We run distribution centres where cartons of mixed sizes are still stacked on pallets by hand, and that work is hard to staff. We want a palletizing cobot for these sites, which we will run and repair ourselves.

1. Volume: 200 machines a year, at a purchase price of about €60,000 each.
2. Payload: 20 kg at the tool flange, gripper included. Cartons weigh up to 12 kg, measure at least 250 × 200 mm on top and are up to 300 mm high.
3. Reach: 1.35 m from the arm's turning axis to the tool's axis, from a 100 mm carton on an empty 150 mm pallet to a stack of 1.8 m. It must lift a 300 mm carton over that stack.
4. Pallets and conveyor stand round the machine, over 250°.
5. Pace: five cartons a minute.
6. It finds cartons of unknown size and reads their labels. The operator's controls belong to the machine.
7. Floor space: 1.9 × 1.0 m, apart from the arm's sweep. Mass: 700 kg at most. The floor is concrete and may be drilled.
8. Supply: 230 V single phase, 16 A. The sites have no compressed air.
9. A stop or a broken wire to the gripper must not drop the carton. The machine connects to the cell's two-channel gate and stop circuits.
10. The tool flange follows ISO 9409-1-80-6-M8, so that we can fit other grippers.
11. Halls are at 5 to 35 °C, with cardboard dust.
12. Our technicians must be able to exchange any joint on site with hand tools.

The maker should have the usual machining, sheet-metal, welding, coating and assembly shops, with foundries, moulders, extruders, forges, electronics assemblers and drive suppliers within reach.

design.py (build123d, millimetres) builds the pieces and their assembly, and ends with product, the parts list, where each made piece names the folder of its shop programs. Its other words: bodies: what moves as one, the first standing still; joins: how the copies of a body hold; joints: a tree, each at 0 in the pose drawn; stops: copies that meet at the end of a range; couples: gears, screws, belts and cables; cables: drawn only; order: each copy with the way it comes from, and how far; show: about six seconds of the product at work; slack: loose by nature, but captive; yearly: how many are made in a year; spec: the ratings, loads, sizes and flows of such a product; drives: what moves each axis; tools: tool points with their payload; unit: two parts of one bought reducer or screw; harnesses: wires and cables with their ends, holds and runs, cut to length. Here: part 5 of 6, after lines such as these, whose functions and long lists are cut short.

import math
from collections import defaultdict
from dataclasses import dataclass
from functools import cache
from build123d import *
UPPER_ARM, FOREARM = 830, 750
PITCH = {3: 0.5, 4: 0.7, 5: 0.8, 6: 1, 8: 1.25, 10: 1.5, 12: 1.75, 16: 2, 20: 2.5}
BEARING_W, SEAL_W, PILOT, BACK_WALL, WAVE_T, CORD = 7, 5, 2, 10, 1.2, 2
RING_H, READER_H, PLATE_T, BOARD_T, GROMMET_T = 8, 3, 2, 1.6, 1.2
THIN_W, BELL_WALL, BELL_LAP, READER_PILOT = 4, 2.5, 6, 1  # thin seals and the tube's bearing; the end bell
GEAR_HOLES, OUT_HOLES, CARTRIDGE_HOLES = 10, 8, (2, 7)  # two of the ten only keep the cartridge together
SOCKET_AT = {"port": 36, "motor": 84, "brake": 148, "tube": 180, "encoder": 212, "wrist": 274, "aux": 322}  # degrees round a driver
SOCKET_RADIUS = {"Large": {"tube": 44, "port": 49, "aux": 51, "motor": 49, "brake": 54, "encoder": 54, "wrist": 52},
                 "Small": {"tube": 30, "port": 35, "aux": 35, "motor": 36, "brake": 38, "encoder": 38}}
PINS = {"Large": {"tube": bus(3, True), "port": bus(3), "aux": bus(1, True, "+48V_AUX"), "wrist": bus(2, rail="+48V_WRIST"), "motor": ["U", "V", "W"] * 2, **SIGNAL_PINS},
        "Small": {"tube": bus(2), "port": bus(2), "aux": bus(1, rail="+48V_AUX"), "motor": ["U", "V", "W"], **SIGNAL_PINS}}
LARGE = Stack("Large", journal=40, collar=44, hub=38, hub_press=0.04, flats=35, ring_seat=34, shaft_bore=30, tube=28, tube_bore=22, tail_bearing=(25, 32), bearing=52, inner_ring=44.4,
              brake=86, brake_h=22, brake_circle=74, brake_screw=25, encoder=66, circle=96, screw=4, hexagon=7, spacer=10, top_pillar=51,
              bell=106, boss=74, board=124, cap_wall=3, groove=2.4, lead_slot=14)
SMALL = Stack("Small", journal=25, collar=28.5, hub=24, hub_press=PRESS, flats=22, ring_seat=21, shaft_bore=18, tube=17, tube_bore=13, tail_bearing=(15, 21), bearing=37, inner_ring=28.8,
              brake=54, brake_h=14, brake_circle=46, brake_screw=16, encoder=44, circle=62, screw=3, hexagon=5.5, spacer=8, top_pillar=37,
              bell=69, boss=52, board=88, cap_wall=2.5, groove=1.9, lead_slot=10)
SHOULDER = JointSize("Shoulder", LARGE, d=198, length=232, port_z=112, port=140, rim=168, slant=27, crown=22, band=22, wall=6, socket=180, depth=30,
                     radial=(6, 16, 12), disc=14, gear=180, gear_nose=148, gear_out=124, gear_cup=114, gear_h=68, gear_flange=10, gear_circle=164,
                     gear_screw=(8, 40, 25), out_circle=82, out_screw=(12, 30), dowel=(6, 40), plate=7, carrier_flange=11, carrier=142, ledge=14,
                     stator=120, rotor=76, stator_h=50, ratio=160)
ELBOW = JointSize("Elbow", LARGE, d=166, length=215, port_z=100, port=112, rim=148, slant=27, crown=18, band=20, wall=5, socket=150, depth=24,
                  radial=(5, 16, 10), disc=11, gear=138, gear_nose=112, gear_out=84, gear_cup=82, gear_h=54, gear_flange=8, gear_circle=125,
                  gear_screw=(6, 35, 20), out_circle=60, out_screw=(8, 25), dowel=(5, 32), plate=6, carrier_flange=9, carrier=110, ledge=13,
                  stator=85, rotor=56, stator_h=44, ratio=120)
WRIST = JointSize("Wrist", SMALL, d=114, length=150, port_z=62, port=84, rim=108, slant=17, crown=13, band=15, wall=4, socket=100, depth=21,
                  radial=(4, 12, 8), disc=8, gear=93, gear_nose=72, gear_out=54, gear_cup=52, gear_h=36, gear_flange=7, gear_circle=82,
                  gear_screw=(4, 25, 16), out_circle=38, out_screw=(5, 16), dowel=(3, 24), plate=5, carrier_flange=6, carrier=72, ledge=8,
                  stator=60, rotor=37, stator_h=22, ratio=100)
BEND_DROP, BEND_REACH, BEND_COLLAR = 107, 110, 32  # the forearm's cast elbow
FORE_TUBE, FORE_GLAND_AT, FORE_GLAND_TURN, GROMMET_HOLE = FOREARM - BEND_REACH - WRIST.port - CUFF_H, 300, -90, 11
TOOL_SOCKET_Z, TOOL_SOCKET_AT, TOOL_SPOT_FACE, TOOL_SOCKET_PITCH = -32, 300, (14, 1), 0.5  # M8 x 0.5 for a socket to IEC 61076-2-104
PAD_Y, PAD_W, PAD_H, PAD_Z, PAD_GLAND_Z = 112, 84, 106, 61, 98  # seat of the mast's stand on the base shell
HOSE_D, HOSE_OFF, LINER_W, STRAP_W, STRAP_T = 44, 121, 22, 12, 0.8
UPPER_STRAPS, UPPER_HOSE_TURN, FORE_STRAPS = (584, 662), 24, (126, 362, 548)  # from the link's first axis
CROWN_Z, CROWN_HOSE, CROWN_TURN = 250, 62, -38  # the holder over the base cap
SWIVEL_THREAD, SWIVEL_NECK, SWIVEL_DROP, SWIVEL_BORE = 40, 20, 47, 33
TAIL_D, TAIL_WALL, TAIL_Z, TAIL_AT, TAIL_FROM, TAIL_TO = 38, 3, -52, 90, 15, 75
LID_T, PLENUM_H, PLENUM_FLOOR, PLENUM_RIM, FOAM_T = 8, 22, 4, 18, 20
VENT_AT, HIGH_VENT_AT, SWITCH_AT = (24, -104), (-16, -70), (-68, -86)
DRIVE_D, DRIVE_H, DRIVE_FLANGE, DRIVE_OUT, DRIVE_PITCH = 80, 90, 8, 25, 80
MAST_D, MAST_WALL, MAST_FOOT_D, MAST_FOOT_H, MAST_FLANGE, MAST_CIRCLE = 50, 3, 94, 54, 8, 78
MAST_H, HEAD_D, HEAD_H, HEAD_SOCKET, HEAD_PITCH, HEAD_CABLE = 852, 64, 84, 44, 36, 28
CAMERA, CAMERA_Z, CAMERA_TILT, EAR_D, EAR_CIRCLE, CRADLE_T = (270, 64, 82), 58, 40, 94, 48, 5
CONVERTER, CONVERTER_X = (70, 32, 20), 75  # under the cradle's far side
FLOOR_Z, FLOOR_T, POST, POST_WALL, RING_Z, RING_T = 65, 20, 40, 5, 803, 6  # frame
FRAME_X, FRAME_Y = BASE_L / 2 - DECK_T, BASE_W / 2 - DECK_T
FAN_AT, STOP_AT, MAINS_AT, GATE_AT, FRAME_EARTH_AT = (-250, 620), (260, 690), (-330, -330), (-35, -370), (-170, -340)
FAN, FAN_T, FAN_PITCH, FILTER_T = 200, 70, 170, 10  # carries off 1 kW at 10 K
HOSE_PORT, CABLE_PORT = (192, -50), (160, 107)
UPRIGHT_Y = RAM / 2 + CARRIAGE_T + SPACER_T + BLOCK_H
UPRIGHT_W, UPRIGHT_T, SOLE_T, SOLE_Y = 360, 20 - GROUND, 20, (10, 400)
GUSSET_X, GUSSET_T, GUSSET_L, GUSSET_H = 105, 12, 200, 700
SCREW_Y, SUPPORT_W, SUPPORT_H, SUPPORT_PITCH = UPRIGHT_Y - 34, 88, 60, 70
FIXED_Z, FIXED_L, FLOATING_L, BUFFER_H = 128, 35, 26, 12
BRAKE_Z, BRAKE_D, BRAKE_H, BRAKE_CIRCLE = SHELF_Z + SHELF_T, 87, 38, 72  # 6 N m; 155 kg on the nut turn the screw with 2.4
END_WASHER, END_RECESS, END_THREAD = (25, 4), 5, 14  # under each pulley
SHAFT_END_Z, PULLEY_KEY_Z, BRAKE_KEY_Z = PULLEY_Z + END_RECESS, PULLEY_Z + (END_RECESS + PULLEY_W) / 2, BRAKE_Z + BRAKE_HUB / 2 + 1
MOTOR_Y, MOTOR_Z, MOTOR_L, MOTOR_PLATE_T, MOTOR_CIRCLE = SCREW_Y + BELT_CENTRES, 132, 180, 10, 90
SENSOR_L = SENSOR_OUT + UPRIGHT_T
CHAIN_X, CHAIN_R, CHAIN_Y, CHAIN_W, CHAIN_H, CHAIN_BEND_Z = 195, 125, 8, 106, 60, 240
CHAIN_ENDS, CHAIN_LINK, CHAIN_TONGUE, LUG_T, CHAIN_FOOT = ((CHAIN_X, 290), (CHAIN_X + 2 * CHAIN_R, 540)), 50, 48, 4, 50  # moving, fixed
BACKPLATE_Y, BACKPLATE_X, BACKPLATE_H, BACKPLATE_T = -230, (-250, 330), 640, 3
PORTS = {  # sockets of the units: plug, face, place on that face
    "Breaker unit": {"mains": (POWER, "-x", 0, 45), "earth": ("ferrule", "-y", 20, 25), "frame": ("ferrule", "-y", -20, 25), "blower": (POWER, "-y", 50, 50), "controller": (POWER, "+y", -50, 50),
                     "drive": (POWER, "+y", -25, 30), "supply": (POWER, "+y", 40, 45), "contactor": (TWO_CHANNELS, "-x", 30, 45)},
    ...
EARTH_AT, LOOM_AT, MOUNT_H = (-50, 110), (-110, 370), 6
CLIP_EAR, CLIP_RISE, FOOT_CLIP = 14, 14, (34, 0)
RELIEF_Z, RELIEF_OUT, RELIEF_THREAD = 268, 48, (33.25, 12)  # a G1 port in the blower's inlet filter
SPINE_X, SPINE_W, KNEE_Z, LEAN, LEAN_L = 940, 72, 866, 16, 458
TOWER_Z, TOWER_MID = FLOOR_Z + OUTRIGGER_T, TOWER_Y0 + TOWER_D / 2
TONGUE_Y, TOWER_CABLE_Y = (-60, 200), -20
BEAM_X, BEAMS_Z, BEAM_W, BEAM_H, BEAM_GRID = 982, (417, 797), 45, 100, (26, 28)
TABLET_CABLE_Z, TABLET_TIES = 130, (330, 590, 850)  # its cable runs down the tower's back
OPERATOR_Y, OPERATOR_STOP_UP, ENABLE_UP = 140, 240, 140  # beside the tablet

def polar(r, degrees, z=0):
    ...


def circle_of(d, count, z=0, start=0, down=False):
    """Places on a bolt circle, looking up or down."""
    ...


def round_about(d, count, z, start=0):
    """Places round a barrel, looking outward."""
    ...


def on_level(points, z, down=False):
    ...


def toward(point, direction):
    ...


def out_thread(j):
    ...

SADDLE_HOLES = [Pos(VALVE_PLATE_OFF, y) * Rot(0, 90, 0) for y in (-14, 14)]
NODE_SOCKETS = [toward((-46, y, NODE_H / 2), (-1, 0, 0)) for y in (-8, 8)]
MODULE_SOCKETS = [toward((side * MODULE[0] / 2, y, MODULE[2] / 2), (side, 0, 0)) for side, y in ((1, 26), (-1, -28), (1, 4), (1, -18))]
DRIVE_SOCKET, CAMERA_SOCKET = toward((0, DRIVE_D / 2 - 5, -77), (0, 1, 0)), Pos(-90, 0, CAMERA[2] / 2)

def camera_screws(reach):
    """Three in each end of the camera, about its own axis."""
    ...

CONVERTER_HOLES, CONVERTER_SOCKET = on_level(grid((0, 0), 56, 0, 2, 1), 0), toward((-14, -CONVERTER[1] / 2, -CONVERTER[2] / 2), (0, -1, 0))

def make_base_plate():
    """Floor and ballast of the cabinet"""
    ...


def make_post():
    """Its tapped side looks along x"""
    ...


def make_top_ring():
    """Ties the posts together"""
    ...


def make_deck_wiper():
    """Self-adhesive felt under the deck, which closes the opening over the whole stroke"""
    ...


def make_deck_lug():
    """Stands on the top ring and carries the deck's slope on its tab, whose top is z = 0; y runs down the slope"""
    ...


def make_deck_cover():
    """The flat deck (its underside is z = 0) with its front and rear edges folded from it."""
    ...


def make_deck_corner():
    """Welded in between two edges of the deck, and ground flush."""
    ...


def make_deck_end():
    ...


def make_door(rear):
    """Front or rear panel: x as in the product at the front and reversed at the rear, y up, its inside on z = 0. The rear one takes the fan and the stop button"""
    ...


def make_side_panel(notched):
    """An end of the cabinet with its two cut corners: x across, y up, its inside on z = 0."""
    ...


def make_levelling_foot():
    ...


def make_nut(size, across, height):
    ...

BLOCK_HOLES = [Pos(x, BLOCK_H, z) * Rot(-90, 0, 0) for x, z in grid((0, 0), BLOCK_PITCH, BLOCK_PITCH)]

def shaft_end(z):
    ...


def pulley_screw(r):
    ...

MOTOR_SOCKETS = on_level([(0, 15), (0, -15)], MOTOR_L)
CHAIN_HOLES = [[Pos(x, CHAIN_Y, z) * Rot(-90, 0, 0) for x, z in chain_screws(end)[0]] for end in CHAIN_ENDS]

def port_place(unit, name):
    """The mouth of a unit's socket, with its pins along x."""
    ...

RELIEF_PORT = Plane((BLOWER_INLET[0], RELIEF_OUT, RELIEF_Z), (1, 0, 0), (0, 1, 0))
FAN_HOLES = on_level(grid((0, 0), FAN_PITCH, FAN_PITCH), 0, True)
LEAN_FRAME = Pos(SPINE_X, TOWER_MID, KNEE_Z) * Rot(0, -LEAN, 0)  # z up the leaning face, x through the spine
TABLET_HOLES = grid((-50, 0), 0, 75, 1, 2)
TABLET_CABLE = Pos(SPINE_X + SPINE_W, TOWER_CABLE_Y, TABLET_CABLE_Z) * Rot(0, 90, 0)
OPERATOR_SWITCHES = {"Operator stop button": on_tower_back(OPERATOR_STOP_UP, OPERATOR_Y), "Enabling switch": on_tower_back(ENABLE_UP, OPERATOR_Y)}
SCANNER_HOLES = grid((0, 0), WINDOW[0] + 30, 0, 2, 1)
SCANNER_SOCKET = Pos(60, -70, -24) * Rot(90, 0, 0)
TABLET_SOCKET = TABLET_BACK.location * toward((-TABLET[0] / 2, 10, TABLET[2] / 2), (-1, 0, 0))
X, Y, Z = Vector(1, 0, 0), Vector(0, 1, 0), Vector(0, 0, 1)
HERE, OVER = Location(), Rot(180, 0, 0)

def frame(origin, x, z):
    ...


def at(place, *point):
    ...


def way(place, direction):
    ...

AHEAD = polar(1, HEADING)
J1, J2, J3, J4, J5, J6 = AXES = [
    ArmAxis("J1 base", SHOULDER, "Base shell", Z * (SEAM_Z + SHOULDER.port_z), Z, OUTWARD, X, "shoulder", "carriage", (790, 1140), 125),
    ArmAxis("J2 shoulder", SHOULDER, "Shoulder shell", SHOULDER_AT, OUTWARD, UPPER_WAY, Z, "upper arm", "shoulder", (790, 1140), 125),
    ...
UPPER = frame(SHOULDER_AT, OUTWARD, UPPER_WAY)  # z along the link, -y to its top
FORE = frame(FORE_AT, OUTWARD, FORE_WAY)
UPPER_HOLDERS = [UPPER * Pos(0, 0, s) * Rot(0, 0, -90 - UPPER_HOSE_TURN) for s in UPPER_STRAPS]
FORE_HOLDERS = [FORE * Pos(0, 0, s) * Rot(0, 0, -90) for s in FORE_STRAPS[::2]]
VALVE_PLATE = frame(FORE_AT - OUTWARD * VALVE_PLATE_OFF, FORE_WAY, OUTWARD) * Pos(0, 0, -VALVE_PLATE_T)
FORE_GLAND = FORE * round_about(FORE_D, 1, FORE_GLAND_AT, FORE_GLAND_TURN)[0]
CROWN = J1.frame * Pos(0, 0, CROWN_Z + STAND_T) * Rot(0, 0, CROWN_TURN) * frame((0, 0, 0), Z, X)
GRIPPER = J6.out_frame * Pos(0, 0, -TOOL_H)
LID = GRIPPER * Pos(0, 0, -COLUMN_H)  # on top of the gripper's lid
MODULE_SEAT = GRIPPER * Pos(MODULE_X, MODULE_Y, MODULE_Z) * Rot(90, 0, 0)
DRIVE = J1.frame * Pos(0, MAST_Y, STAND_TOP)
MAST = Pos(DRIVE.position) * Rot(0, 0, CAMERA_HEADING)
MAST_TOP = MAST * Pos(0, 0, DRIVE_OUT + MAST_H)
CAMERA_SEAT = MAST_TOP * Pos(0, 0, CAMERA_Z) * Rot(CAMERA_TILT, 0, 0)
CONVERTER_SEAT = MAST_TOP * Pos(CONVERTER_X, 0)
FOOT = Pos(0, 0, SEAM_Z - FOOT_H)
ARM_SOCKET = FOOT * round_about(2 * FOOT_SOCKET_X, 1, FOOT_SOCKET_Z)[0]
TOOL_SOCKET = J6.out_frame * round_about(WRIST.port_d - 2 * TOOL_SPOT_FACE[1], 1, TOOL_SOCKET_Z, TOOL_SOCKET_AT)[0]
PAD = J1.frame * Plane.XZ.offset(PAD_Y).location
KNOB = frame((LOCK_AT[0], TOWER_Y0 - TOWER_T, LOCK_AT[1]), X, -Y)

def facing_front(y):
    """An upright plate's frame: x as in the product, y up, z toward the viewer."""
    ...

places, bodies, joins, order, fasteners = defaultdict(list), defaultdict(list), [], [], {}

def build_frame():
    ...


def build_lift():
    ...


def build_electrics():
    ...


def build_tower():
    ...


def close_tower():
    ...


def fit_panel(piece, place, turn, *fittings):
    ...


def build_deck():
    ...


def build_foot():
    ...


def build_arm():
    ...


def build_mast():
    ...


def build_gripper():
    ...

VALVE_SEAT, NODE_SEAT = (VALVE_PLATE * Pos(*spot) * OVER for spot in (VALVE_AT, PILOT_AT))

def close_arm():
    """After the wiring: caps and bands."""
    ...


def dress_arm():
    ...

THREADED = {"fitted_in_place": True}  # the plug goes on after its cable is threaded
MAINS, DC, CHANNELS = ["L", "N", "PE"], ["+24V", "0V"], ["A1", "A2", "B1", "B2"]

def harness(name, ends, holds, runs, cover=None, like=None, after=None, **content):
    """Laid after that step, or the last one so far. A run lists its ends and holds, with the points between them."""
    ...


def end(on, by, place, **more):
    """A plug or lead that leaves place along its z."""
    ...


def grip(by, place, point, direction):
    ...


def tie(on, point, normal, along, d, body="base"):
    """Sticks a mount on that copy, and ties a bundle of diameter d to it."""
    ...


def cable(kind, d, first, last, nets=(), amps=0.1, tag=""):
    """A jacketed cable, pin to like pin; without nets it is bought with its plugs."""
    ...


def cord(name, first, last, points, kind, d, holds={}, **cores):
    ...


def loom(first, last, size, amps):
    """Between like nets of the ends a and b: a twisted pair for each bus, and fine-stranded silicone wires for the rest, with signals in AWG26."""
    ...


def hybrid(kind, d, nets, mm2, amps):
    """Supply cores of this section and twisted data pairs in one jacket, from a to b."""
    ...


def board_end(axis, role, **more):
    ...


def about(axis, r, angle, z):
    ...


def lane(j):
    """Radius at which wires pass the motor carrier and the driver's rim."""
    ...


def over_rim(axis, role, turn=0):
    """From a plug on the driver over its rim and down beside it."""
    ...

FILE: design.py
def wire_joint(axis):
    """The leads of motor, brake and encoder head, plugged on the bench."""
    j, s, f = axis.size, axis.size.stack, axis.frame
    outward = lambda role, d, z: f * round_about(d, 1, z, SOCKET_AT[role])[0] * Rot(0, 0, 90)
    for role, part, d, z, size, amps in (("motor", "stator", 2 * j.lead_r, j.lead_z, *{SHOULDER: (14, 20), ELBOW: (16, 9), WRIST: (20, 6)}[j]),
                                         ("brake", "brake", s.brake, j.back_z + s.brake_h / 2, 24, 0.3), ("encoder", "head", s.encoder + 2, j.plate_z - READER_H / 2, 26, 0.05)):
        nets = PINS[s.name][role]
        harness(f"{axis.name} {role}", {"a": board_end(axis, role) | (THREADED if role == "motor" else {}), "b": end(axis.parts[part], "lead", outward(role, d, z))}, {},
                [["a", *over_rim(axis, role, 14), about(axis, lane(j) - 3, SOCKET_AT[role], z + 2), "b"]], cover="sleeve" if role == "motor" else None,
                like=f"{j.name} {role}", after=axis.parts["top"], **loom(nets, nets, size, amps))


def down_tube(axis, role="tube"):
    """From a socket over to the axis, and out through the output flange."""
    j = axis.size
    return [about(axis, SOCKET_RADIUS[j.stack.name][role] / 2, SOCKET_AT[role], j.board_z + 0.85 * j.stack.top_pillar),
            *[at(axis.frame, 0, 0, z) for z in (j.board_z + 8, j.gear_z, j.flange_z - 5)]]


def pillar_tie(axis):
    """On the cap pillar nearest the port, where a hand reaches it."""
    j, s = axis.size, axis.size.stack
    return {"tie": axis.parts["top"], "at": about(axis, s.circle / 2 + s.hexagon + 0.5, 0, j.board_z + 0.64 * s.top_pillar), "along": way(axis.frame, Z)}


def from_port(axis):
    """In by the side port, and up past the driver's rim."""
    j = axis.size
    return [about(axis, lane(j) + 4, 0, j.port_z + 4), about(axis, lane(j), 0, j.board_z)]


def wire_arm():
    for axis in AXES:
        wire_joint(axis)
    large, small = PINS["Large"], PINS["Small"]
    harness("Foot loom", {"a": board_end(J1, "tube", fitted_in_place=True), "b": end("Arm socket-1", "lead", ARM_SOCKET * Pos(0, 0, -22) * OVER * Rot(0, 0, 90), pitch=1.5)},
            {"clamp": grip("Loom clamp-1", FOOT, (*FOOT_CLIP, CLIP_RISE), X)}, [["a", *down_tube(J1), "clamp", "b"]], **loom(large["tube"], large["tube"], 18, 6.7))
    bend = [at(J3.out_frame, 35, 0, 25 - BEND_DROP), at(FORE, 0, 0, BEND_REACH + 30), at(FORE, 0, 0, FOREARM - WRIST.port)]
    for fed, first, role, last, between, amps in ((J2, J2, "tube", J1, [], 6.7), (J4, J3, "wrist", J4, bend, 5), (J5, J4, "tube", J5, [], 5), (J6, J5, "tube", J6, [], 5)):
        harness(f"{fed.name} feed", {"a": board_end(first, role, fitted_in_place=True, keyed="by reach"), "b": board_end(last, "port", keyed="by reach")}, {"tie": pillar_tie(last)},
                [["a", *down_tube(first, role), *between, *from_port(last), "tie", "b"]], after=f"@{fed.name}",
                **loom(PINS[first.size.stack.name][role], PINS[last.size.stack.name]["port"], 18, amps))
    harness(f"{J3.name} feed", {"a": board_end(J2, "port"), "b": board_end(J3, "port")}, {"shoulder": pillar_tie(J2), "elbow": pillar_tie(J3)},
            [["a", "shoulder"], {"via": ["shoulder", *reversed(from_port(J2)), at(UPPER, 0, 0, UPPER_ARM / 2), *from_port(J3), "elbow"], "cover": "ties"}, ["elbow", "b"]],
            **loom(large["port"], large["port"], 18, 6.7))
    harness("Tool loom", {"a": board_end(J6, "aux", fitted_in_place=True), "b": end("Tool socket-1", "lead", TOOL_SOCKET * Pos(0, 0, -20) * OVER * Rot(0, 0, 90), pitch=1.4)}, {},
            [["a", *down_tube(J6, "aux"), at(J6.out_frame, *polar(12, TOOL_SOCKET_AT, TOOL_SOCKET_Z - 4)), "b"]], **loom(small["aux"], small["aux"], 24, 0.4))

    down_to = lambda axis, angle, z: [*over_rim(axis, "aux", -14), about(axis, lane(axis.size) + 2, angle, z)]
    harness("Camera drive feed", {"a": board_end(J1, "aux", fitted_in_place=True), "b": end("Camera drive-1", "M17 6", DRIVE * DRIVE_SOCKET, after="Camera drive-1")},
            {"gland": grip("Small gland-1", PAD, (0, PAD_GLAND_Z, 6), Z)},
            [{"via": ["a", *down_to(J1, 276, PAD_GLAND_Z + 8), "gland"], "cover": "twisted"}, {"via": ["gland", "b"], "cover": "sleeve"}], **loom(large["aux"], large["aux"], 20, 4.1))
    node = [NODE_SEAT * p for p in NODE_SOCKETS]
    harness("Valve node feed", {"a": board_end(J4, "aux", fitted_in_place=True), "b": end("Valve node-1", "M8 4", node[1])}, {"grommet": grip("Forearm grommet-1", FORE_GLAND, (0, 0, -2), Z)},
            [{"via": ["a", *down_to(J4, 335, WRIST.port_z + 6), at(FORE, 0, -16, FOREARM - WRIST.port), at(FORE, 0, -20, FORE_GLAND_AT + 30), "grommet"], "cover": "twisted"},
             {"via": ["grommet", at(FORE_GLAND, 0, 0, 18), at(VALVE_PLATE, FORE_GLAND_AT + 14, 58, 10), at(VALVE_PLATE, FORE_STRAPS[1], 34, -14), "b"], "cover": "sleeve"}],
            **loom(small["aux"], small["aux"], 24, 0.3))
    cord("Release valve lead", end("Valve actuator-1", "lead", VALVE_SEAT * toward((-226, 0, 26), -X)), end("Valve node-1", "M8 3", node[0]),
         [at(VALVE_PLATE, 256, 76, -28), at(VALVE_PLATE, 300, 52, -28)], "2x0.25 cable", 3.5, nets=["+48V", "COIL"], amps=0.25, tag="RELEASE")
    supply, sensor, low, high = (MODULE_SEAT * p for p in MODULE_SOCKETS)
    cord("Tool cable", end("Tool socket-1", "M8 4", TOOL_SOCKET * Pos(0, 0, 10)), end("Gripper module-1", "M8 4", supply),
         [at(GRIPPER, 76, -102, 8), at(GRIPPER, 78, -76, -26)], "4x0.25 screened cable", 4.5, nets=small["aux"], amps=0.4)
    for piece, spot, direction, socket_, point, nets in (("Vent valve", (VENT_AT[0] + 45, VENT_AT[1], 49.5), Z, low, (68, -84, -75), ["+48V", "COIL"]),
                                                       ("High vent valve", (HIGH_VENT_AT[0] + 38, HIGH_VENT_AT[1], 88), X, high, (52, -66, -98), ["+48V", "COIL"]),
                                                       ("Vacuum switch", (*SWITCH_AT, 38), Z, sensor, (-108, -76, -116), [*DC, "OUT"])):
        cord(f"{piece} lead", end(f"{piece}-1", "lead", LID * toward(spot, direction)), end("Gripper module-1", "M8 3", socket_, keyed="by labels"), [at(GRIPPER, *point)],
             f"{len(nets)}x0.25 cable", 3.5, nets=nets, tag=piece.split()[0].upper())


def wire_camera():
    harness("Mast cable", {"a": end("Camera drive output-1", "lead", MAST * Pos(0, 0, DRIVE_OUT + 3)), "b": end("Camera converter-1", "M8 4", CONVERTER_SEAT * CONVERTER_SOCKET) | THREADED}, {},
            [["a", *[at(MAST_TOP, *p) for p in ((0, 8, -HEAD_H), (0, -22, -HEAD_CABLE), (0, -45, -HEAD_CABLE), (30, -80, -20))], "b"]],
            cables=[hybrid("2x0.5 + 2x0.14 screened twisted pair, 100 ohm", 5, ["+48V_AUX", "ETH_P", "GND", "ETH_N"], 0.5, 1)])
    cord("Camera cable", end("Camera converter-1", "lead", CONVERTER_SEAT * toward((20, -CONVERTER[1] / 2, -CONVERTER[2] / 2), -Y)),
         end("Camera-1", "M12 12", CAMERA_SEAT * CAMERA_SOCKET, exit=way(CAMERA_SEAT, polar(1, -50))),
         [at(MAST_TOP, *p) for p in ((75, -65, 0), (-10, -90, 50))], "12x0.14 screened twisted pair cable", 6,
         nets=[*DC, *DC, *[f"{pair}{sign}" for pair in ("DA", "DB", "DC", "DD") for sign in "+-"]], amps=0.4, tag="CAMERA")

def wire_cabinet():
    plug = lambda unit, name: end(f"{unit}-1", PORTS[unit][name][0], places[unit][0] * port_place(unit, name), keyed="by coding pins and labels")
    breaker, supply, drive, safety, computer, controller, resistor = (lambda name, unit=unit: plug(unit, name) for unit in PORTS)
    wall = lambda x, z, d: tie("Backplate-1", (x, BACKPLATE_Y, z), -Y, X, d)
    floor = lambda x, y, d: tie("Base plate-1", (x, y, FLOOR_Z), Z, Y, d)
    front = BACKPLATE_Y - 45

    cord("Mains cable", {"by": "open", "at": [*MAINS_AT, 15], "out": [0, 0, 1]}, breaker("mains") | THREADED, ["gland", (-305, -300, 170)], "3x2.5 cable", 10,
         {"gland": grip("Cable gland-1", HERE, (*MAINS_AT, FLOOR_Z + 7), Z)}, nets=MAINS, amps=12)
    harness("Earth wire", {"a": breaker("earth"), "b": end("Earth screw-2", "ring M5", frame((EARTH_AT[0], BACKPLATE_Y - 1, EARTH_AT[1]), -Y, -X))}, {}, [["a", (-110, -250, 105), "b"]],
            wires=[["PE", "a.1", "b.1", "2.5 mm2 green-yellow"]])
    harness("Frame earth wire", {"a": breaker("frame"), "b": end("Earth screw-1", "ring M5", frame((*FRAME_EARTH_AT, FLOOR_Z + 1), Z, Y))}, {}, [["a", (FRAME_EARTH_AT[0], -275, 90), "b"]],
            wires=[["PE", "a.1", "b.1", "2.5 mm2 green-yellow"]])
    cord("Gate cable", {"by": "open", "at": [*GATE_AT, 15], "out": [0, 0, 1]}, safety("gate") | THREADED, ["gland", (-38, -320, 175), "low", "high"], "12x0.25 cable", 7.5,
         {"gland": grip("Gate gland-1", HERE, (*GATE_AT, FLOOR_Z + 7), Z), "low": tie("Backplate-1", (-42, BACKPLATE_Y, 270), -Y, Z, 7.5),
          "high": tie("Backplate-1", (-52, BACKPLATE_Y, 415), -Y, Z, 7.5)}, nets=[*CHANNELS, *[f"STOP_{c}" for c in CHANNELS], "RESET1", "RESET2", "LOCK1", "LOCK2"], amps=0.4, tag="GATE")
    for name, first, last, points, amps in (("Controller mains", breaker("controller"), controller("mains"), [(-225, -315, 315), (-290, -320, 330)], 5),
                                            ("Drive mains", breaker("drive"), drive("mains"), [], 2.3), ("Supply mains", breaker("supply"), supply("mains"), [(-65, front, 315)], 1.2)):
        cord(name, first, last, points, "3x1.5 cable", 8, nets=MAINS, amps=amps)
    cord("Blower cable", breaker("blower"), end("Blower-1", "lead", places["Blower"][0] * toward(polar(65, -45, 70), polar(1, -45))),
         [(-60, -285, 85), "front", "right", (480, -230, 76), "side", (505, -20, 90), "far"], "3x1.5 cable", 8,
         {"front": tie("Base plate-1", (60, -300, FLOOR_Z), Z, X, 8), "right": tie("Base plate-1", (360, -300, FLOOR_Z), Z, X, 8), "side": floor(525, -130, 8),
          "far": tie("Base plate-1", (474, 92, FLOOR_Z), Z, polar(1, 120), 8)}, nets=MAINS, amps=3.5)
    cord("Blower control", controller("blower"), breaker("contactor"), [(-340, -325, 240)], "4x0.5 cable", 6, nets=["COIL+", "COIL-", "TRIP1", "TRIP2"], amps=0.2, tag="BLOWER")
    cord("Computer supply", supply("computer"), computer("power"), [], "2x1.5 cable", 7, nets=DC, amps=5)
    cord("Safety supply", supply("safety"), safety("power"), [], "2x0.75 cable", 5.5, nets=DC, amps=0.9)
    cord("Drive supply", supply("drive"), drive("power"), [(-30, -325, 335), (-150, -290, 385)], "2x0.75 cable", 5.5, nets=DC, amps=2)
    cord("Resistor lead", resistor("drive"), drive("resistor"), ["right", "left", (-168, -244, 380)], "2x1 screened silicone cable", 7,
         {"right": wall(80, 300, 7), "left": wall(-95, 315, 7)}, nets=["DC+", "CHOPPER"], amps=2.2, tag="LIFT")
    cord("Drive torque off", safety("drive"), drive("stop"), [(-120, -315, 735)], "4x0.34 cable", 5, nets=CHANNELS, tag="STO")
    cord("Controller stop", safety("controller"), controller("stop"), [(-110, -300, 765), (-290, -270, 755), (-370, -215, 640)], "10x0.14 screened cable", 6.5,
         nets=[*CHANNELS, *[f"RAMP_{c}" for c in CHANNELS], "EMPTY1", "EMPTY2"], tag="HALT")
    cord("Controller network", computer("controller"), controller("computer"), [(40, -262, 722), "right", "left", (-268, -258, 680)], "Cat6", 5.5,
         {"right": wall(-20, 690, 5.5), "left": wall(-130, 690, 5.5)})
    cord("Drive network", drive("network"), controller("drive"), [(-235, -270, 745), (-320, -180, 690)], "Cat6", 5.5)

    rear = lambda x, z, along, d: tie("Rear panel-1", (x, FRAME_Y, z), -Y, along, d)
    motor = [places["Lift motor"][0] * p for p in MOTOR_SOCKETS]
    sensors = [end(f"Limit sensor-{k}", "lead", place * Pos(0, 0, 42)) for k, place in enumerate(places["Limit sensor"], 1)]
    harness("Rear loom",
            {"power": drive("motor"), "feedback": drive("encoder"), "low": drive("low"), "high": drive("high"), "stop": safety("stop"), "air": supply("fan"),
             "screw": drive("screw"), "brake": end("Lift brake-1", "lead", toward((0, SCREW_Y + BRAKE_D / 2, BRAKE_Z + BRAKE_H / 2), Y)),
             "motor": end("Lift motor-1", "M17 6", motor[0]), "encoder": end("Lift motor-1", "M12 8", motor[1]), "bottom": sensors[0], "top": sensors[1],
             "fan": end("Fan-1", "lead", toward((FAN_AT[0] + 40, FRAME_Y - 12, FAN_AT[1] - FAN / 2), -Z)), "button": end("Stop button-1", "ferrule", places["Stop button"][0] * Pos(0, 0, -40) * OVER, pitch=4)},
            {"window": {"at": [LOOM_AT[0], BACKPLATE_Y - 15, LOOM_AT[1]], "along": [0, 1, 0]}, "near": floor(-222, -20, 17.5), "far": floor(-222, 190, 17.5),
             "upright": tie("Column upright-1", (0, UPRIGHT_Y + UPRIGHT_T, 700), Y, Z, 6),
             "gusset": tie("Column gusset-1", (-GUSSET_X - GUSSET_T / 2, 315, 290), -X, Z, 16), "panel": rear(FAN_AT[0] + 40, 300, Z, 7.5), "across": rear(100, 500, X, 5)},
            [*[[name, "window"] for name in ("power", "feedback", "low", "high", "stop", "air", "screw")],
             {"via": ["window", (LOOM_AT[0], BACKPLATE_Y + 20, LOOM_AT[1]), (-170, -130, 220), "near", "far", (-180, 300, 140), "gusset"], "cover": "ties"},
             ["gusset", (-85, 335, 440), (-20, 315, 430), "motor"],
             ["gusset", (-95, 335, 470), (-15, 285, 440), "encoder"], ["gusset", (-100, 345, 370), (-70, 300, 330), (-70, 245, 215), "bottom"], ["gusset", (-110, 305, 560), (-75, 255, 700), "top"],
             ["far", (-215, 370, 130), "panel", "fan"], ["panel", (-140, FRAME_Y - 12, 470), "across", (230, 350, 600), "button"],
             ["gusset", (-108, 325, 490), (-40, 250, 590), "upright", (0, 225, 800), "brake"]],
            cables=[cable("6x0.75 screened cable", 8.5, "power", "motor", ["U", "V", "W", "PE", "BRAKE+", "BRAKE-"], 5), cable("Cat6", 6, "feedback", "encoder"),
                    cable("3x0.25 cable", 3.5, "low", "bottom", [*DC, "OUT"], tag="BOTTOM"), cable("3x0.25 cable", 3.5, "high", "top", [*DC, "OUT"], tag="TOP"),
                    cable("4x0.34 cable", 5, "stop", "button", CHANNELS, tag="STOP"), cable("2x0.25 cable", 3.5, "air", "fan", DC, 0.9),
                    cable("8x0.25 screened cable", 6, "screw", "brake", ["COIL+", "COIL-", "5V", "COMMON", "A+", "A-", "B+", "B-"], 0.8, "SCREW")])

    sole = lambda x: tie("Outrigger-1", (x, TOWER_CABLE_Y, TOWER_Z), Z, X, 14)
    beams = [tie(f"Tower beam-{k}", (BEAM_X - BEAM_W / 2, 10, z), -X, Z, 12.5) for k, z in enumerate(BEAMS_Z, 1)]
    outside = {f"back {k}": tie("Tower back-1", (SPINE_X + SPINE_W, TOWER_CABLE_Y, z), X, Z, 5.5) for k, z in enumerate(TABLET_TIES, 1)}
    red, grey = (end(f"{piece}-1", "lead", seat * toward((11, 0, -30), X)) for piece, seat in OPERATOR_SWITCHES.items())
    harness("Tower loom",
            {"eye": computer("scanner") | THREADED, "screen": computer("tablet") | THREADED, **{name: safety(name) | THREADED for name in ("mode", "operator", "enable")},
             "scanner": end("Barcode scanner-1", "RJ45", places["Barcode scanner"][0] * SCANNER_SOCKET) | THREADED,
             "tablet": end("Tablet-1", "M8 4", places["Tablet"][0] * TABLET_SOCKET) | THREADED,
             "switch": end("Mode switch-1", "lead", KNOB * Pos(0, 0, -40) * OVER), "button": red, "enabling": grey},
            {"wall": wall(305, 400, 14), "floor": tie("Base plate-1", (440, -140, FLOOR_Z), Z, X, 14), "out": sole(680), "in": sole(850), "low": beams[0], "high": beams[1],
             "safe": wall(120, 385, 10.5), **outside},
            [["eye", "wall"], ["screen", "wall"], ["mode", "safe"], ["operator", "safe"], ["enable", "safe"], ["safe", "wall"],
             {"via": ["wall", (385, -215, 330), (365, -160, 140), "floor", (505, -95, 86), (560, TOWER_CABLE_Y - 6, 90), "out", "in", (940, 0, 170), "low", "high"], "cover": "braid"},
             ["high", at(LEAN_FRAME, 28, -90, 70), "scanner"],
             ["in", at(TABLET_CABLE, 0, 0, -25), at(TABLET_CABLE, 0, 0, 10), at(TABLET_CABLE, -50, 0, 40), *outside, "tablet"], ["high", (915, 45, 835), (865, 35, 800), "switch"],
             ["high", at(LEAN_FRAME, 45, -60, 40), at(LEAN_FRAME, 45, OPERATOR_Y - 40, OPERATOR_STOP_UP - 90), "button"], ["high", at(LEAN_FRAME, 35, -40, 20), "enabling"]],
            cables=[cable("Cat6", 5.5, "eye", "scanner", amps=0.3), cable("black Cat6", 5.5, "screen", "tablet", amps=0.4), cable("4x0.34 cable", 5, "mode", "switch", CHANNELS, tag="MODE"),
                    cable("4x0.34 cable", 5, "operator", "button", CHANNELS, tag="OPERATOR"), cable("4x0.34 cable", 5, "enable", "enabling", CHANNELS, tag="ENABLE")])

    moving, fixed = (grip(f"Cable clamp-{k}", HERE, (x, CHAIN_Y - CLIP_RISE, z + 24), -Z) for k, (x, z) in enumerate(CHAIN_ENDS, 1))
    behind = lambda x: tie("Backplate-1", (x, BACKPLATE_Y + BACKPLATE_T, 680), Y, X, 10)
    harness("Arm cable", {"a": controller("arm") | THREADED, "b": end("Arm socket-1", "M23 10", places["Arm plug"][0] * toward((0, 42, 36), Y), drawn="Arm plug-1")},
            {"left": behind(-150), "right": behind(220), "fixed": fixed, "moving": moving, "gland": grip("Cable gland-2", places["Cable gland"][1], (0, 0, 7), -Z)},
            [["a", (-330, -130, 690), "left", "right", (340, -170, 700), (435, -40, 680), "fixed"], {"via": ["fixed", "moving"], "chain": True},
             {"via": ["moving", (180, 45, 620), "gland"], "in": "Ram duct-1"}, ["gland", "b"]],
            cables=[hybrid("6x1 + 4x0.14 robot cable, the thin cores as two screened twisted pairs", 10, PINS["Large"]["tube"], 1, 6.7)])

    (inlet, swivel), y, far = places["Hose cuff"][:2], HOSE_PORT[1], CHAIN_ENDS[1][0]
    moving, fixed = ({"tie": link, "at": [x, y, z + CHAIN_TONGUE / 2], "along": [0, 0, -1]} for link, (x, z) in zip(("Energy chain end-1", "Energy chain-1"), CHAIN_ENDS))
    harness("Cabinet hose", {"a": end("Blower-1", "fitting", inlet, drawn="Hose cuff-1"), "b": end("Hose swivel-1", "fitting", swivel, drawn="Hose cuff-2")}, {"fixed": fixed, "moving": moving},
            [["a", at(inlet, 0, 0, 200), (far, 80, 760), (far, y, 640), "fixed"], {"via": ["fixed", "moving"], "chain": True}, ["moving", "b"]],
            cables=[{"kind": "PU spiral suction hose 44x38", "d": HOSE_D, "from": "a", "to": "b"}])  # on its wire spiral it bends on its own diameter


build_frame()
build_lift()
build_electrics()
fit_panel("Right panel", frame((FRAME_X, 0, 0), Y, X), 0)
build_tower()
build_deck()
build_foot()
wire_cabinet()
close_tower()
build_arm()
build_gripper()
dress_arm()
wire_arm()
close_arm()
build_mast()
wire_camera()
fit_panel("Left panel", frame((-FRAME_X, 0, 0), -Y, -X), 180)
fit_panel("Front panel", facing_front(-FRAME_Y), -90)

# ================================================================ vacuum hose
# The cabinet hose ends at the swivel on the head plate. One length goes on from the swivel's elbow over the base cap and along both links to the release valve,
# and one from there round the wrist to the gripper. The elbow keeps the hose 26 mm under the mast's stand: it lies round the foot as J1 turns, slides through
# its holders and takes that length from the arch over the elbow. The joints' ranges are the bare arm's. With the hose on, the controller keeps them within
# these of the pose as drawn: J1 -140 to 150, J2 -45 to 45, J3 -60 to 60, J4 -60 to 60, J5 -20 to 20, J6 -270 to 90.
ARM = frame((0, 0, 0), AHEAD, Z)  # x ahead of the arm, -y outward, z up
SWIVEL_OUT, GRIPPER_TAIL, VALVE_IN, VALVE_OUT = places["Hose cuff"][2:]
held_by = lambda body, holder, reach=HOSE_OFF: [body, at(holder, reach, 0, 0), way(holder, Z)]
passing = lambda body, place, point, direction: [body, at(place, *point), way(place, Vector(direction).normalized())]
HOSE = [passing("hose swivel", SWIVEL_OUT, (0, 0, 0), Z), passing("shoulder", HERE, (115, -175, 1070), (-0.65, 0, 0.75)),
        passing("shoulder", HERE, (35, -150, 1190), (-0.35, 0.3, 0.9)), held_by("shoulder", CROWN, CROWN_HOSE),
        passing("shoulder", ARM, (-45, -135, 1270), (0.1, -0.9, -0.4)), passing("upper arm", ARM, (10, -280, 1280), (0.7, -0.5, 0.5)),
        passing("upper arm", ARM, (190, -310, 1390), (0.8, 0.2, 0.6)), *[held_by("upper arm", h) for h in UPPER_HOLDERS],
        passing("upper arm", ARM, (510, -230, 1780), (0, -0.3, 1)), passing("upper arm", ARM, (570, -340, 1883), (0.65, -0.75, -0.1)),
        passing("forearm", ARM, (660, -425, 1805), (0.65, -0.35, -0.7)), held_by("forearm", FORE_HOLDERS[0]), passing("forearm", VALVE_IN, (0, 0, 0), -Z)]
WRIST_HOSE = [passing("forearm", VALVE_OUT, (0, 0, 0), Z), held_by("forearm", FORE_HOLDERS[1]),
              passing("forearm", ARM, (1405, -450, 1467), (0.9, 0.15, -0.4)), passing("wrist 2", ARM, (1600, -330, 1322), (0.3, 0.7, -0.6)),
              passing("wrist 2", ARM, (1552, -175, 1220), (-0.8, 0.5, -0.3)), passing("tool", GRIPPER, (112, 95, -36), (-0.3, 1, -0.05)),
              passing("tool", GRIPPER, (25, 255, -45), (-0.95, 0.3, -0.05)),  # the bight behind the column is the slack that J4 takes
              passing("tool", GRIPPER, (-30, 195, TAIL_Z), (0.2, -1, 0)), passing("tool", GRIPPER_TAIL, (0, 0, 0), -Z)]

# ================================================================ pieces
WHITE, BLACK, DARK, STEEL, ALU = "white paint", "black paint", "#34363a paint", "steel", "aluminium"
AL, S235, DC01, SHEET_AL = "aluminium 6061-T6", "mild steel S235", "steel DC01", "aluminium 5052-H32"


def made(folder, material, finish):
    return {"folder": folder, "material": material, "finish": finish}


def bought(name, finish, material, grams, *threads, **more):
    return {"bought": name, "finish": finish, "material": material, "grams": grams, **({"threads": sum(threads, [])} if threads else {}), **more}


def thread(seats, size, depth, male=False, pitch=None):
    return [{"male": male, "d": size, "pitch": pitch or PITCH[size], "from": at(p, 0, 0, 0), "to": at(p, 0, 0, -depth)} for p in seats]


def joint_pieces(j, size, watts, brake_torque, gear_grams, motor_grams, brake_grams):
    stem = j.name.lower()
    gear = f"strain wave reducer size {size}, {j.ratio}:1, hollow, with crossed roller bearing"
    motor = f"frameless servo motor {j.stator} x {j.stator_h}, 48 V {watts} W"
    brake = f"spring-applied brake {j.stack.brake}, 48 V, {brake_torque} N m"
    return {f"{j.name} cap": made(f"{stem}_cap", "PC-ABS", "#26262a plastic"),
            f"{j.name} cap gasket": made(f"{stem}_cap_gasket", "foam", "black rubber"),
            f"{j.name} band": made(f"{stem}_band", "rubber NBR", "black rubber"),
            f"{j.name} output flange": made(f"{stem}_output_flange", "aluminium 7075-T6", ALU),
            f"{j.name} bearing plate": made(f"{stem}_bearing_plate", AL, ALU),
            f"{j.name} motor carrier": made(f"{stem}_motor_carrier", AL, ALU),
            f"{j.name} rotor shaft": made(f"{stem}_rotor_shaft", "steel C45", STEEL),
            f"{j.name} cable tube": made(f"{stem}_cable_tube", "stainless steel 304", "stainless steel"),
            f"{j.name} reducer ring": bought(gear, STEEL, "steel", round(0.55 * gear_grams)),
            f"{j.name} flexspline": bought(gear, STEEL, "steel", round(0.3 * gear_grams), thread(circle_of(j.out_circle, OUT_HOLES, down=True), j.out_screw[0], out_thread(j))),
            f"{j.name} wave generator": bought(gear, STEEL, "steel", round(0.15 * gear_grams)),
            f"{j.name} stator": bought(motor, "copper", "steel", round(0.72 * motor_grams)),
            f"{j.name} rotor": bought(motor, "blackened steel", "steel", round(0.28 * motor_grams)),
            f"{j.name} brake": bought(brake, "zinc steel", "steel", round(0.88 * brake_grams)),
            f"{j.name} brake disc": bought(brake, "blackened steel", "steel", round(0.12 * brake_grams)),
            f"{j.name} seam seal": bought(f"thin-section lip seal {j.socket} x {j.seam_seat} x {THIN_W}", "black rubber", "rubber NBR", j.socket // 20),
            f"{j.name} O-ring": {"bought": f"ORING {j.socket - 1.6 * CORD:g}x{CORD}"}}


def stack_pieces(s, bearing, tube_bearing):
    encoder = f"dual absolute magnetic encoder {s.encoder}, 5 V"
    pillar = lambda length: bought(f"hexagon spacer M{s.screw} x {length}, male-female", "zinc steel", "steel", round(length * s.hexagon ** 2 / 150),
                                   thread([HERE], s.screw, s.screw + 2, True), thread([Pos(0, 0, length)], s.screw, 2 * s.screw + 0.5))
    return {f"{s.name} rotor sleeve": made(f"{s.name.lower()}_rotor_sleeve", "steel C45", STEEL),
            f"{s.name} end bell": made(f"{s.name.lower()}_end_bell", AL, ALU),
            f"{s.name} thermal pad": made(f"{s.name.lower()}_thermal_pad", "silicone", "light grey rubber"),
            f"{s.name} driver board": made(f"{s.name.lower()}_driver_board", "FR4", "green plastic"),
            f"{s.name} bearing inner ring": bearing,
            f"{s.name} bearing outer ring": bearing,
            f"{s.name} tube bearing inner ring": tube_bearing,
            f"{s.name} tube bearing outer ring": tube_bearing,
            f"{s.name} tube seal": bought(f"shaft seal {s.tube} x {s.hub} x {THIN_W}", "black rubber", "rubber NBR", 2),
            f"{s.name} wave spring": bought(f"wave spring washer for a {s.bearing} mm bearing, 3 mm free height", "blackened steel", "spring steel", 1),
            f"{s.name} lip seal": bought(f"shaft seal {s.journal} x {s.bearing} x {SEAL_W}", "black rubber", "rubber NBR", 5),
            f"{s.name} motor encoder ring": bought(f"magnetic encoder ring {s.encoder} on its hub", "blackened steel", "steel", s.encoder // 2),
            f"{s.name} output encoder ring": bought(f"magnetic encoder ring {s.tube + 11}", "blackened steel", "steel", 10),
            f"{s.name} encoder head": bought(encoder, "green plastic", "aluminium", 12),
            f"{s.name} grommet": bought(f"grommet for a {s.tube_bore} mm bore", "black rubber", "rubber NBR", 1),
            f"{s.name} low pillar": pillar(s.low_pillar),
            f"{s.name} board pillar": pillar(s.spacer),
            f"{s.name} cap pillar": pillar(s.top_pillar)}


BALL_SCREW, LIFT_MOTOR = "ball screw 25 x 10 with nut", "servo motor 80 mm, 230 V 1 kW, with brake and absolute encoder"
CAMERA_DRIVE = "hollow rotary actuator 80 mm, 48 V 150 W, 100:1, with brake, driver and slip ring"
RELEASE_VALVE, CHAIN = "solenoid 3/2 vacuum valve, open at rest, 38 mm hose tails, 48 V 12 W", "energy chain 52 x 92 inside, radius 125, with threaded inserts in its end links"
LIFT_BRAKE, HOSE_SWIVEL = "spring-applied brake 87, 24 V 20 W, 6 N m, with encoder", "swivel elbow for vacuum, bulkhead M40 x 1.5, 38 mm hose tails"
pieces = {
    **joint_pieces(SHOULDER, 45, 2300, 6.5, 7000, 2600, 680),
    **joint_pieces(ELBOW, 32, 900, 3.5, 3200, 1150, 680),
    **joint_pieces(WRIST, 20, 300, 1, 900, 300, 160),
    **stack_pieces(LARGE, bought("ball bearing 6808-2Z 40 x 52 x 7", STEEL, "bearing steel", 16), bought("ball bearing 6705-2RS 25 x 32 x 4", STEEL, "bearing steel", 3.5)),
    **stack_pieces(SMALL, {"bought": "BEARING 6805"}, bought("ball bearing 6702-2RS 15 x 21 x 4", STEEL, "bearing steel", 1.7)),
    **fasteners,
    "Base plate": made("base_plate", S235, DARK),
    "Post": made("post", S235, DARK),
    "Top ring": made("top_ring", S235, DARK),
    "Deck cover": made("deck_cover", DC01, DARK),
    "Deck end": made("deck_end", DC01, DARK),
    "Deck corner": made("deck_corner", DC01, DARK),
    "Deck lug": made("deck_lug", S235, DARK),
    "Deck wiper": made("deck_wiper", "felt", "black felt"),
    "Front panel": made("front_panel", DC01, DARK),
    "Rear panel": made("rear_panel", DC01, DARK),
    "Left panel": made("left_panel", DC01, DARK),
    "Right panel": made("right_panel", DC01, DARK),
    "Levelling foot": bought("levelling foot M20, 80 mm", "zinc steel", "steel", 650, thread([Pos(0, 0, 108)], 20, 76, True)),
    "Lock nut": {"bought": "ISO4032 M20"},
    "Cable gland": bought("cable gland M16 x 1.5", "zinc steel", "brass", 22, thread([HERE], 16, 8, True, 1.5)),
    "Gate gland": bought("cable gland M16 x 1.5 for 4 to 8 mm", "zinc steel", "brass", 24, thread([HERE], 16, 8, True, 1.5)),
    "Small gland": bought("cable gland M12 x 1.5", "black plastic", "PA6", 5, thread([HERE], 12, 8, True, 1.5)),
    "Column sole": made("column_sole", S235, DARK),
    "Column upright": made("column_upright", S235, DARK),
    "Column gusset": made("column_gusset", S235, DARK),
    "Column dowel": {"bought": "ISO2338 10x24"},
    "Diamond pin": bought("diamond dowel pin 10 x 24, hardened and ground, shank s6", STEEL, "steel", 15),
    "Ram": made("ram", S235, "light grey paint"),
    "Ram lid": made("ram_lid", S235, "light grey paint"),
    "Ram duct": made("ram_duct", DC01, "light grey paint"),
    "Carriage plate": made("carriage_plate", S235, "light grey paint"),
    "Chain lug": made("chain_lug", S235, "light grey paint"),
    "Chain post": made("chain_post", S235, DARK),
    "Chain post rib": made("chain_post_rib", S235, DARK),
    "Thick washer": bought("thick washer DIN 7349 6.4", "zinc steel", "steel", 4.6),
    "Clinch nut M4": {"bought": "CLINCH M4"},
    "Clinch nut M5": {"bought": "CLINCH M5"},
    "Block spacer": made("block_spacer", AL, ALU),
    "Nut yoke": made("nut_yoke", AL, ALU),
    "Brake shelf": made("brake_shelf", AL, ALU),
    "Motor plate": made("motor_plate", S235, "zinc steel"),
    "Motor post": made("motor_post", S235, "zinc steel"),
    "Head plate": made("head_plate", AL, "black anodised aluminium"),
    "Arm plate": made("arm_plate", AL, ALU),
    "Rail": bought("linear guide rail HGR25 x 780", STEEL, "bearing steel", 2500),
    "Rail block": bought("linear guide ball block HGH25CA", STEEL, "bearing steel", 510, thread(BLOCK_HOLES, 6, 8)),
    "Ball screw": bought(BALL_SCREW, STEEL, "bearing steel", 2500, thread([Pos(0, 0, FIXED_Z + 1)], 20, 16, True, 1), thread(shaft_end(SHAFT_END_Z), 5, END_THREAD)),
    "Ball nut": bought(BALL_SCREW, STEEL, "bearing steel", 560),
    "Bearing nut": bought("bearing lock nut M20 x 1", "blackened steel", "steel", 40, thread([Pos(0, 0, 10)], 20, 10, pitch=1)),
    "Buffer": bought("rubber buffer ring 39 x 29 x 12", "black rubber", "rubber NBR", 8),
    "Fixed support": bought("pillow block BK20 with angular ball bearings", "blackened steel", "steel", 1100),
    "Fixed support ring": bought("pillow block BK20 with angular ball bearings", STEEL, "bearing steel", 130),
    "Floating support": bought("pillow block BF20 with ball bearing", "blackened steel", "steel", 750),
    "Floating support ring": bought("pillow block BF20 with ball bearing", STEEL, "bearing steel", 80),
    "Motor pulley": bought("timing pulley HTD 5M, 24 teeth, bore 19 with keyway", "blackened steel", "steel", 130, thread([pulley_screw(17)], 6, 8)),
    "Screw pulley": bought("timing pulley HTD 5M, 48 teeth, bore 17 with keyway", "blackened steel", "steel", 680, thread([pulley_screw(36)], 6, 28)),
    "Key 5x5": bought("parallel key DIN 6885 A 5 x 5 x 14", STEEL, "steel", 2.5),
    "Key 6x6": bought("parallel key DIN 6885 A 6 x 6 x 14", STEEL, "steel", 3.6),
    "End washer": bought("shaft end washer 25 x 4, countersunk for M5", "blackened steel", "steel", 14),
    "Lift brake": bought(LIFT_BRAKE, "zinc steel", "steel", 1100),
    "Lift brake disc": bought(LIFT_BRAKE, "blackened steel", "steel", 150),
    "Belt": bought("timing belt HTD 500-5M-15", "black rubber", "rubber CR", 30),
    "Lift motor": bought(LIFT_MOTOR, BLACK, "aluminium", 2900),
    "Lift rotor": bought(LIFT_MOTOR, STEEL, "steel", 1000, thread(shaft_end(SHAFT_END_Z - MOTOR_Z), 5, END_THREAD)),
    "Limit sensor": bought("inductive proximity sensor M12, 4 mm on all metals, 24 V", "zinc steel", "brass", 25, thread([Pos(0, 0, SENSOR_L)], 12, SENSOR_L, True, 1)),
    "Energy chain": bought(CHAIN, "black plastic", "PA6", 1400, thread(CHAIN_HOLES[1], 5, 7)),
    "Energy chain end": bought(CHAIN, "black plastic", "PA6", 100, thread(CHAIN_HOLES[0], 5, 7)),
    "Cable clamp": bought("cable clamp 10 mm", "black plastic", "PA6", 4),
    "Loom clamp": bought("cable clamp 8 mm", "black plastic", "PA6", 4),
    "Earth screw": {"bought": "ISO4762 M5x10", "finish": "zinc steel"},
    "Toothed lock washer": bought("toothed contact washer M5 x 12, NF E 25-511", "zinc steel", "spring steel", 0.7),
    "Tie mount": bought("self-adhesive cable tie mount 24 x 24", "white plastic", "PA6", 2),
    "Hose swivel": bought(HOSE_SWIVEL, "black plastic", "PA6", 30, thread([HERE], SWIVEL_THREAD, SWIVEL_NECK, True, 1.5)),
    "Swivel elbow": bought(HOSE_SWIVEL, "black plastic", "PA6", 50),
    "Swivel nut": bought("lock nut M40 x 1.5", "zinc steel", "brass", 24, thread([Pos(0, 0, 5)], SWIVEL_THREAD, 5, pitch=1.5)),
    "Loom grommet": bought("grommet for a 52 mm hole in a 3 mm wall", "black rubber", "rubber NBR", 4),
    "Backplate": made("backplate", "galvanised steel DX51D", "zinc steel"),
    "Breaker unit": bought("distribution unit 230 V 16 A with main switch, 10 A circuit breakers, blower contactor with a 24 V coil, 4 A motor protection switch and earth bar", "light grey plastic", "PC V0", 900),
    "Power supply": bought("power supply 230 V to 24 V 10 A, fused outputs", ALU, "aluminium", 900),
    "Lift drive": bought("servo drive 230 V 1 kW with safe torque off, chopper, 24 V input, two brake outputs and two encoder inputs", "dark grey plastic", "PC V0", 1400),
    "Braking resistor": bought("braking resistor 50 ohm 300 W in an aluminium case, self-protecting, with lead", ALU, "aluminium", 650),
    "Safety controller": bought("two-channel safety controller 24 V, with delayed outputs and an output for a gate lock", "yellow plastic", "PC V0", 600),
    "Vision computer": bought("industrial vision computer 24 V 120 W", BLACK, "aluminium", 3800),
    "Arm controller": bought("robot motion controller 505 x 462 x 257, 230 V, with a 48 V supply (20 A electronic fuse, 60 A peak) and brake chopper", "light grey paint", "steel", 16000),
    "Blower": bought("side-channel vacuum blower 230 V 700 W, 80 m3/h, 200 mbar, with filter and silencer", "grey paint", "aluminium", 14000,
                     thread([RELIEF_PORT.location], RELIEF_THREAD[0], RELIEF_THREAD[1] + 3, pitch=2.309)),
    "Relief valve": bought("spring vacuum relief valve G1, set to 180 mbar", ALU, "aluminium", 250, thread([HERE], *RELIEF_THREAD, True, 2.309)),
    "Filter mat": bought("G3 filter mat for a 200 mm fan", "white felt", "felt", 6),
    "Fan": bought("filter fan 200 x 200 x 70, 24 V 20 W, 600 m3/h", BLACK, "aluminium", 1100, thread(FAN_HOLES, 4, 12)),
    "Stop button": bought("emergency stop button 22 mm, two break contacts", "red plastic", "PA6", 60, thread([HERE], 22, 40, True, 1)),
    "Operator stop button": bought("emergency stop button 22 mm, two break contacts, with lead", "red plastic", "PA6", 60, thread([HERE], 22, 20, True, 1)),
    "Enabling switch": bought("three-position enabling switch 22 mm, 24 V, two contacts, with lead", "black plastic", "PA6", 30, thread([HERE], 22, 20, True, 1)),
    "Panel nut": bought("panel nut M22 x 1", "black plastic", "PA6", 2, thread([Pos(0, 0, 6)], 22, 6, pitch=1)),
    "Outrigger": made("outrigger", S235, BLACK),
    "Tower cheek": made("tower_cheek", S235, BLACK),
    "Tower beam": made("tower_beam", AL, ALU),
    "Tower back": made("tower_back", DC01, BLACK),
    "Tower case": made("tower_case", DC01, BLACK),
    "Scanner face": made("scanner_face", DC01, BLACK),
    "Scanner hood": made("scanner_hood", DC01, BLACK),
    "Barcode scanner": bought("barcode reader with two eyes, powered over Ethernet", "#3d4650 plastic", "aluminium", 900, thread(on_level(SCANNER_HOLES, 0), 4, 10)),
    "Tablet": bought("12 inch operator panel on a foot, powered over Ethernet", "black plastic", "aluminium", 1300, thread(on_level(TABLET_HOLES, 0, True), 5, 11)),
    "Mode switch": bought("rotary mode switch 22 mm, 24 V", "grey plastic", "PA6", 70, thread([HERE], 22, 40, True, 1)),
    "Foot": made("foot", AL, ALU),
    "Foot band": made("foot_band", "rubber NBR", "black rubber"),
    "Arm socket": bought("M23 hybrid panel socket, 10 pins", "zinc steel", "brass", 60, thread([HERE], 20, 22, True, 1.5), thread([Pos(0, 0, 30)], 23, 12, True, 1)),
    "Arm plug": bought("M23 hybrid angled plug, 10 pins", "zinc steel", "brass", 130, thread([OVER], 23, 10, pitch=1)),
    "Base shell": made("base_shell", "aluminium A356", WHITE),
    "Shoulder shell": made("shoulder_shell", "aluminium A356", WHITE),
    "Elbow shell": made("elbow_shell", "aluminium A356", WHITE),
    "Wrist shell": made("wrist_shell", "aluminium A356", WHITE),
    "Upper arm root": made("upper_arm_root", AL, WHITE),
    "Upper arm tube": made("upper_arm_tube", AL, WHITE),
    "Upper arm neck": made("upper_arm_neck", AL, WHITE),
    "Forearm elbow": made("forearm_elbow", "aluminium A356", WHITE),
    "Forearm tube": made("forearm_tube", AL, WHITE),
    "Forearm cuff": made("forearm_cuff", AL, WHITE),
    "Forearm grommet": bought("grommet for an 11 mm hole in a 4 mm wall", "black rubber", "rubber NBR", 1),
    "Tower grommet": bought("grommet for an 11 mm hole in a 2 mm wall", "black rubber", "rubber NBR", 1),
    "Mast grommet": bought("grommet for an 11 mm bore", "black rubber", "rubber NBR", 1),
    "Tool flange": made("tool_flange", AL, ALU),
    "Tool band": made("wrist_band", "rubber NBR", "light grey rubber"),
    "Tool socket": bought("M8 panel socket, 4 pins, 60 V 4 A", "zinc steel", "brass", 8, thread([HERE], 8, 20, True, TOOL_SOCKET_PITCH)),
    "Stand root": made("stand_root", S235, BLACK),
    "Crown bracket": made("crown_bracket", S235, BLACK),
    "Stand side": made("stand_side", S235, BLACK),
    "Stand end": made("stand_end", S235, BLACK),
    "Stand lid": made("stand_lid", S235, BLACK),
    "Camera drive": bought(CAMERA_DRIVE, BLACK, "aluminium", 1400),
    "Camera drive output": bought(CAMERA_DRIVE, STEEL, "steel", 600, thread(circle_of(MAST_CIRCLE, 6, DRIVE_OUT), 5, 11)),
    "Mast foot": made("mast_foot", AL, BLACK),
    "Mast tube": made("mast_tube", AL, BLACK),
    "Mast head": made("mast_head", AL, BLACK),
    "Camera cradle": made("camera_cradle", SHEET_AL, BLACK),
    "Camera": bought("stereo 3D camera 270 x 64 x 82, 24 V", DARK, "aluminium", 1300, thread(camera_screws(CAMERA[0] / 2), 5, 10)),
    "Camera converter": bought("converter 48 V to 24 V 2 A, single-pair to gigabit Ethernet, with an M8 hybrid socket for 60 V", BLACK, "aluminium", 90, thread(CONVERTER_HOLES, 4, 8)),
    "Gripper adapter": made("gripper_adapter", AL, BLACK),
    "Gripper column": made("gripper_column", AL, BLACK),
    "Column foot": made("column_foot", AL, BLACK),
    "Hose tail": made("hose_tail", AL, BLACK),
    "Gripper lid": made("gripper_lid", AL, ALU),
    "Gripper seal": bought("O-ring 355 x 2.5", "black rubber", "rubber NBR", 7),
    "Hose cuff": bought("hose cuff 38 with worm-drive clamp", "black plastic", "PVC", 45),
    "Suction plate": made("suction_plate", AL, ALU),
    "Foam pad": made("foam_pad", "foam", "black rubber"),
    "Gripper guard": made("gripper_guard", SHEET_AL, BLACK),
    "Module bracket": made("module_bracket", DC01, BLACK),
    "Gripper module": bought("fieldbus I/O module 48 V, two valve outputs and a 24 V sensor input", "black plastic", "PA6", 160),
    "Vent valve": bought("solenoid vent valve with silencer, 48 V 5 W", "brass", "brass", 300, thread([HERE], 16, LID_T, True, 1.5)),
    "High vent valve": bought("solenoid vacuum limiting valve on a riser, 48 V 5 W", "brass", "brass", 250, thread([HERE], 16, LID_T, True, 1.5)),
    "Vacuum switch": bought("digital vacuum switch 24 V", "white plastic", "PBT", 45, thread([HERE], 10, LID_T, True, 1)),
    "Upper arm liner": made("upper_arm_liner", "rubber NBR", "black rubber"),
    "Forearm liner": made("forearm_liner", "rubber NBR", "black rubber"),
    "Upper arm strap": bought("worm-drive band clamp 130-150 x 12", "stainless steel", "stainless steel", 45, flexible=True),
    "Forearm strap": bought("worm-drive band clamp 100-120 x 12", "stainless steel", "stainless steel", 36, flexible=True),
    "Upper arm hose holder": bought("hose holder 44 on a saddle for a 140 tube", "black plastic", "PA6", 85),
    "Forearm hose holder": bought("hose holder 44 on a saddle for a 104 tube", "black plastic", "PA6", 100),
    "Crown hose holder": bought("hose holder 44 on a flat foot", "black plastic", "PA6", 95),
    "Valve saddle": bought("strap saddle for a 104 tube, two M5", BLACK, "aluminium", 35, thread(SADDLE_HOLES, 5, 9)),
    "Valve plate": made("valve_plate", SHEET_AL, BLACK),
    "Release valve": bought(RELEASE_VALVE, "brass", "brass", 900),
    "Valve actuator": bought(RELEASE_VALVE, "black plastic", "PA6", 300),
    "Valve node": bought("fieldbus valve node 48 V", "dark grey plastic", "PA6", 110),
}


def copies(piece, shape):
    return [place * shape for place in places[piece]]


if __name__ == "__main__":
    assembly = Compound(children=[
        *copies("Base plate", make_base_plate()),  # Base plate
        *copies("Post", make_post()),  # Post
        *copies("Top ring", make_top_ring()),  # Top ring
        *copies("Deck cover", make_deck_cover()),  # Deck cover
        *copies("Deck end", make_deck_end()),  # Deck end

        *copies("Deck corner", make_deck_corner()),  # Deck corner
        *copies("Deck lug", make_deck_lug()),  # Deck lug
        *copies("Deck wiper", make_deck_wiper()),  # Deck wiper
        *copies("Front panel", make_door(rear=False)),  # Front panel
        *copies("Rear panel", make_door(rear=True)),  # Rear panel
        *copies("Left panel", make_side_panel(notched=False)),  # Left panel
        *copies("Right panel", make_side_panel(notched=True)),  # Right panel
        *copies("Levelling foot", make_levelling_foot()),  # Levelling foot
        *copies("Lock nut", make_nut(20, 30, 18)),  # Lock nut
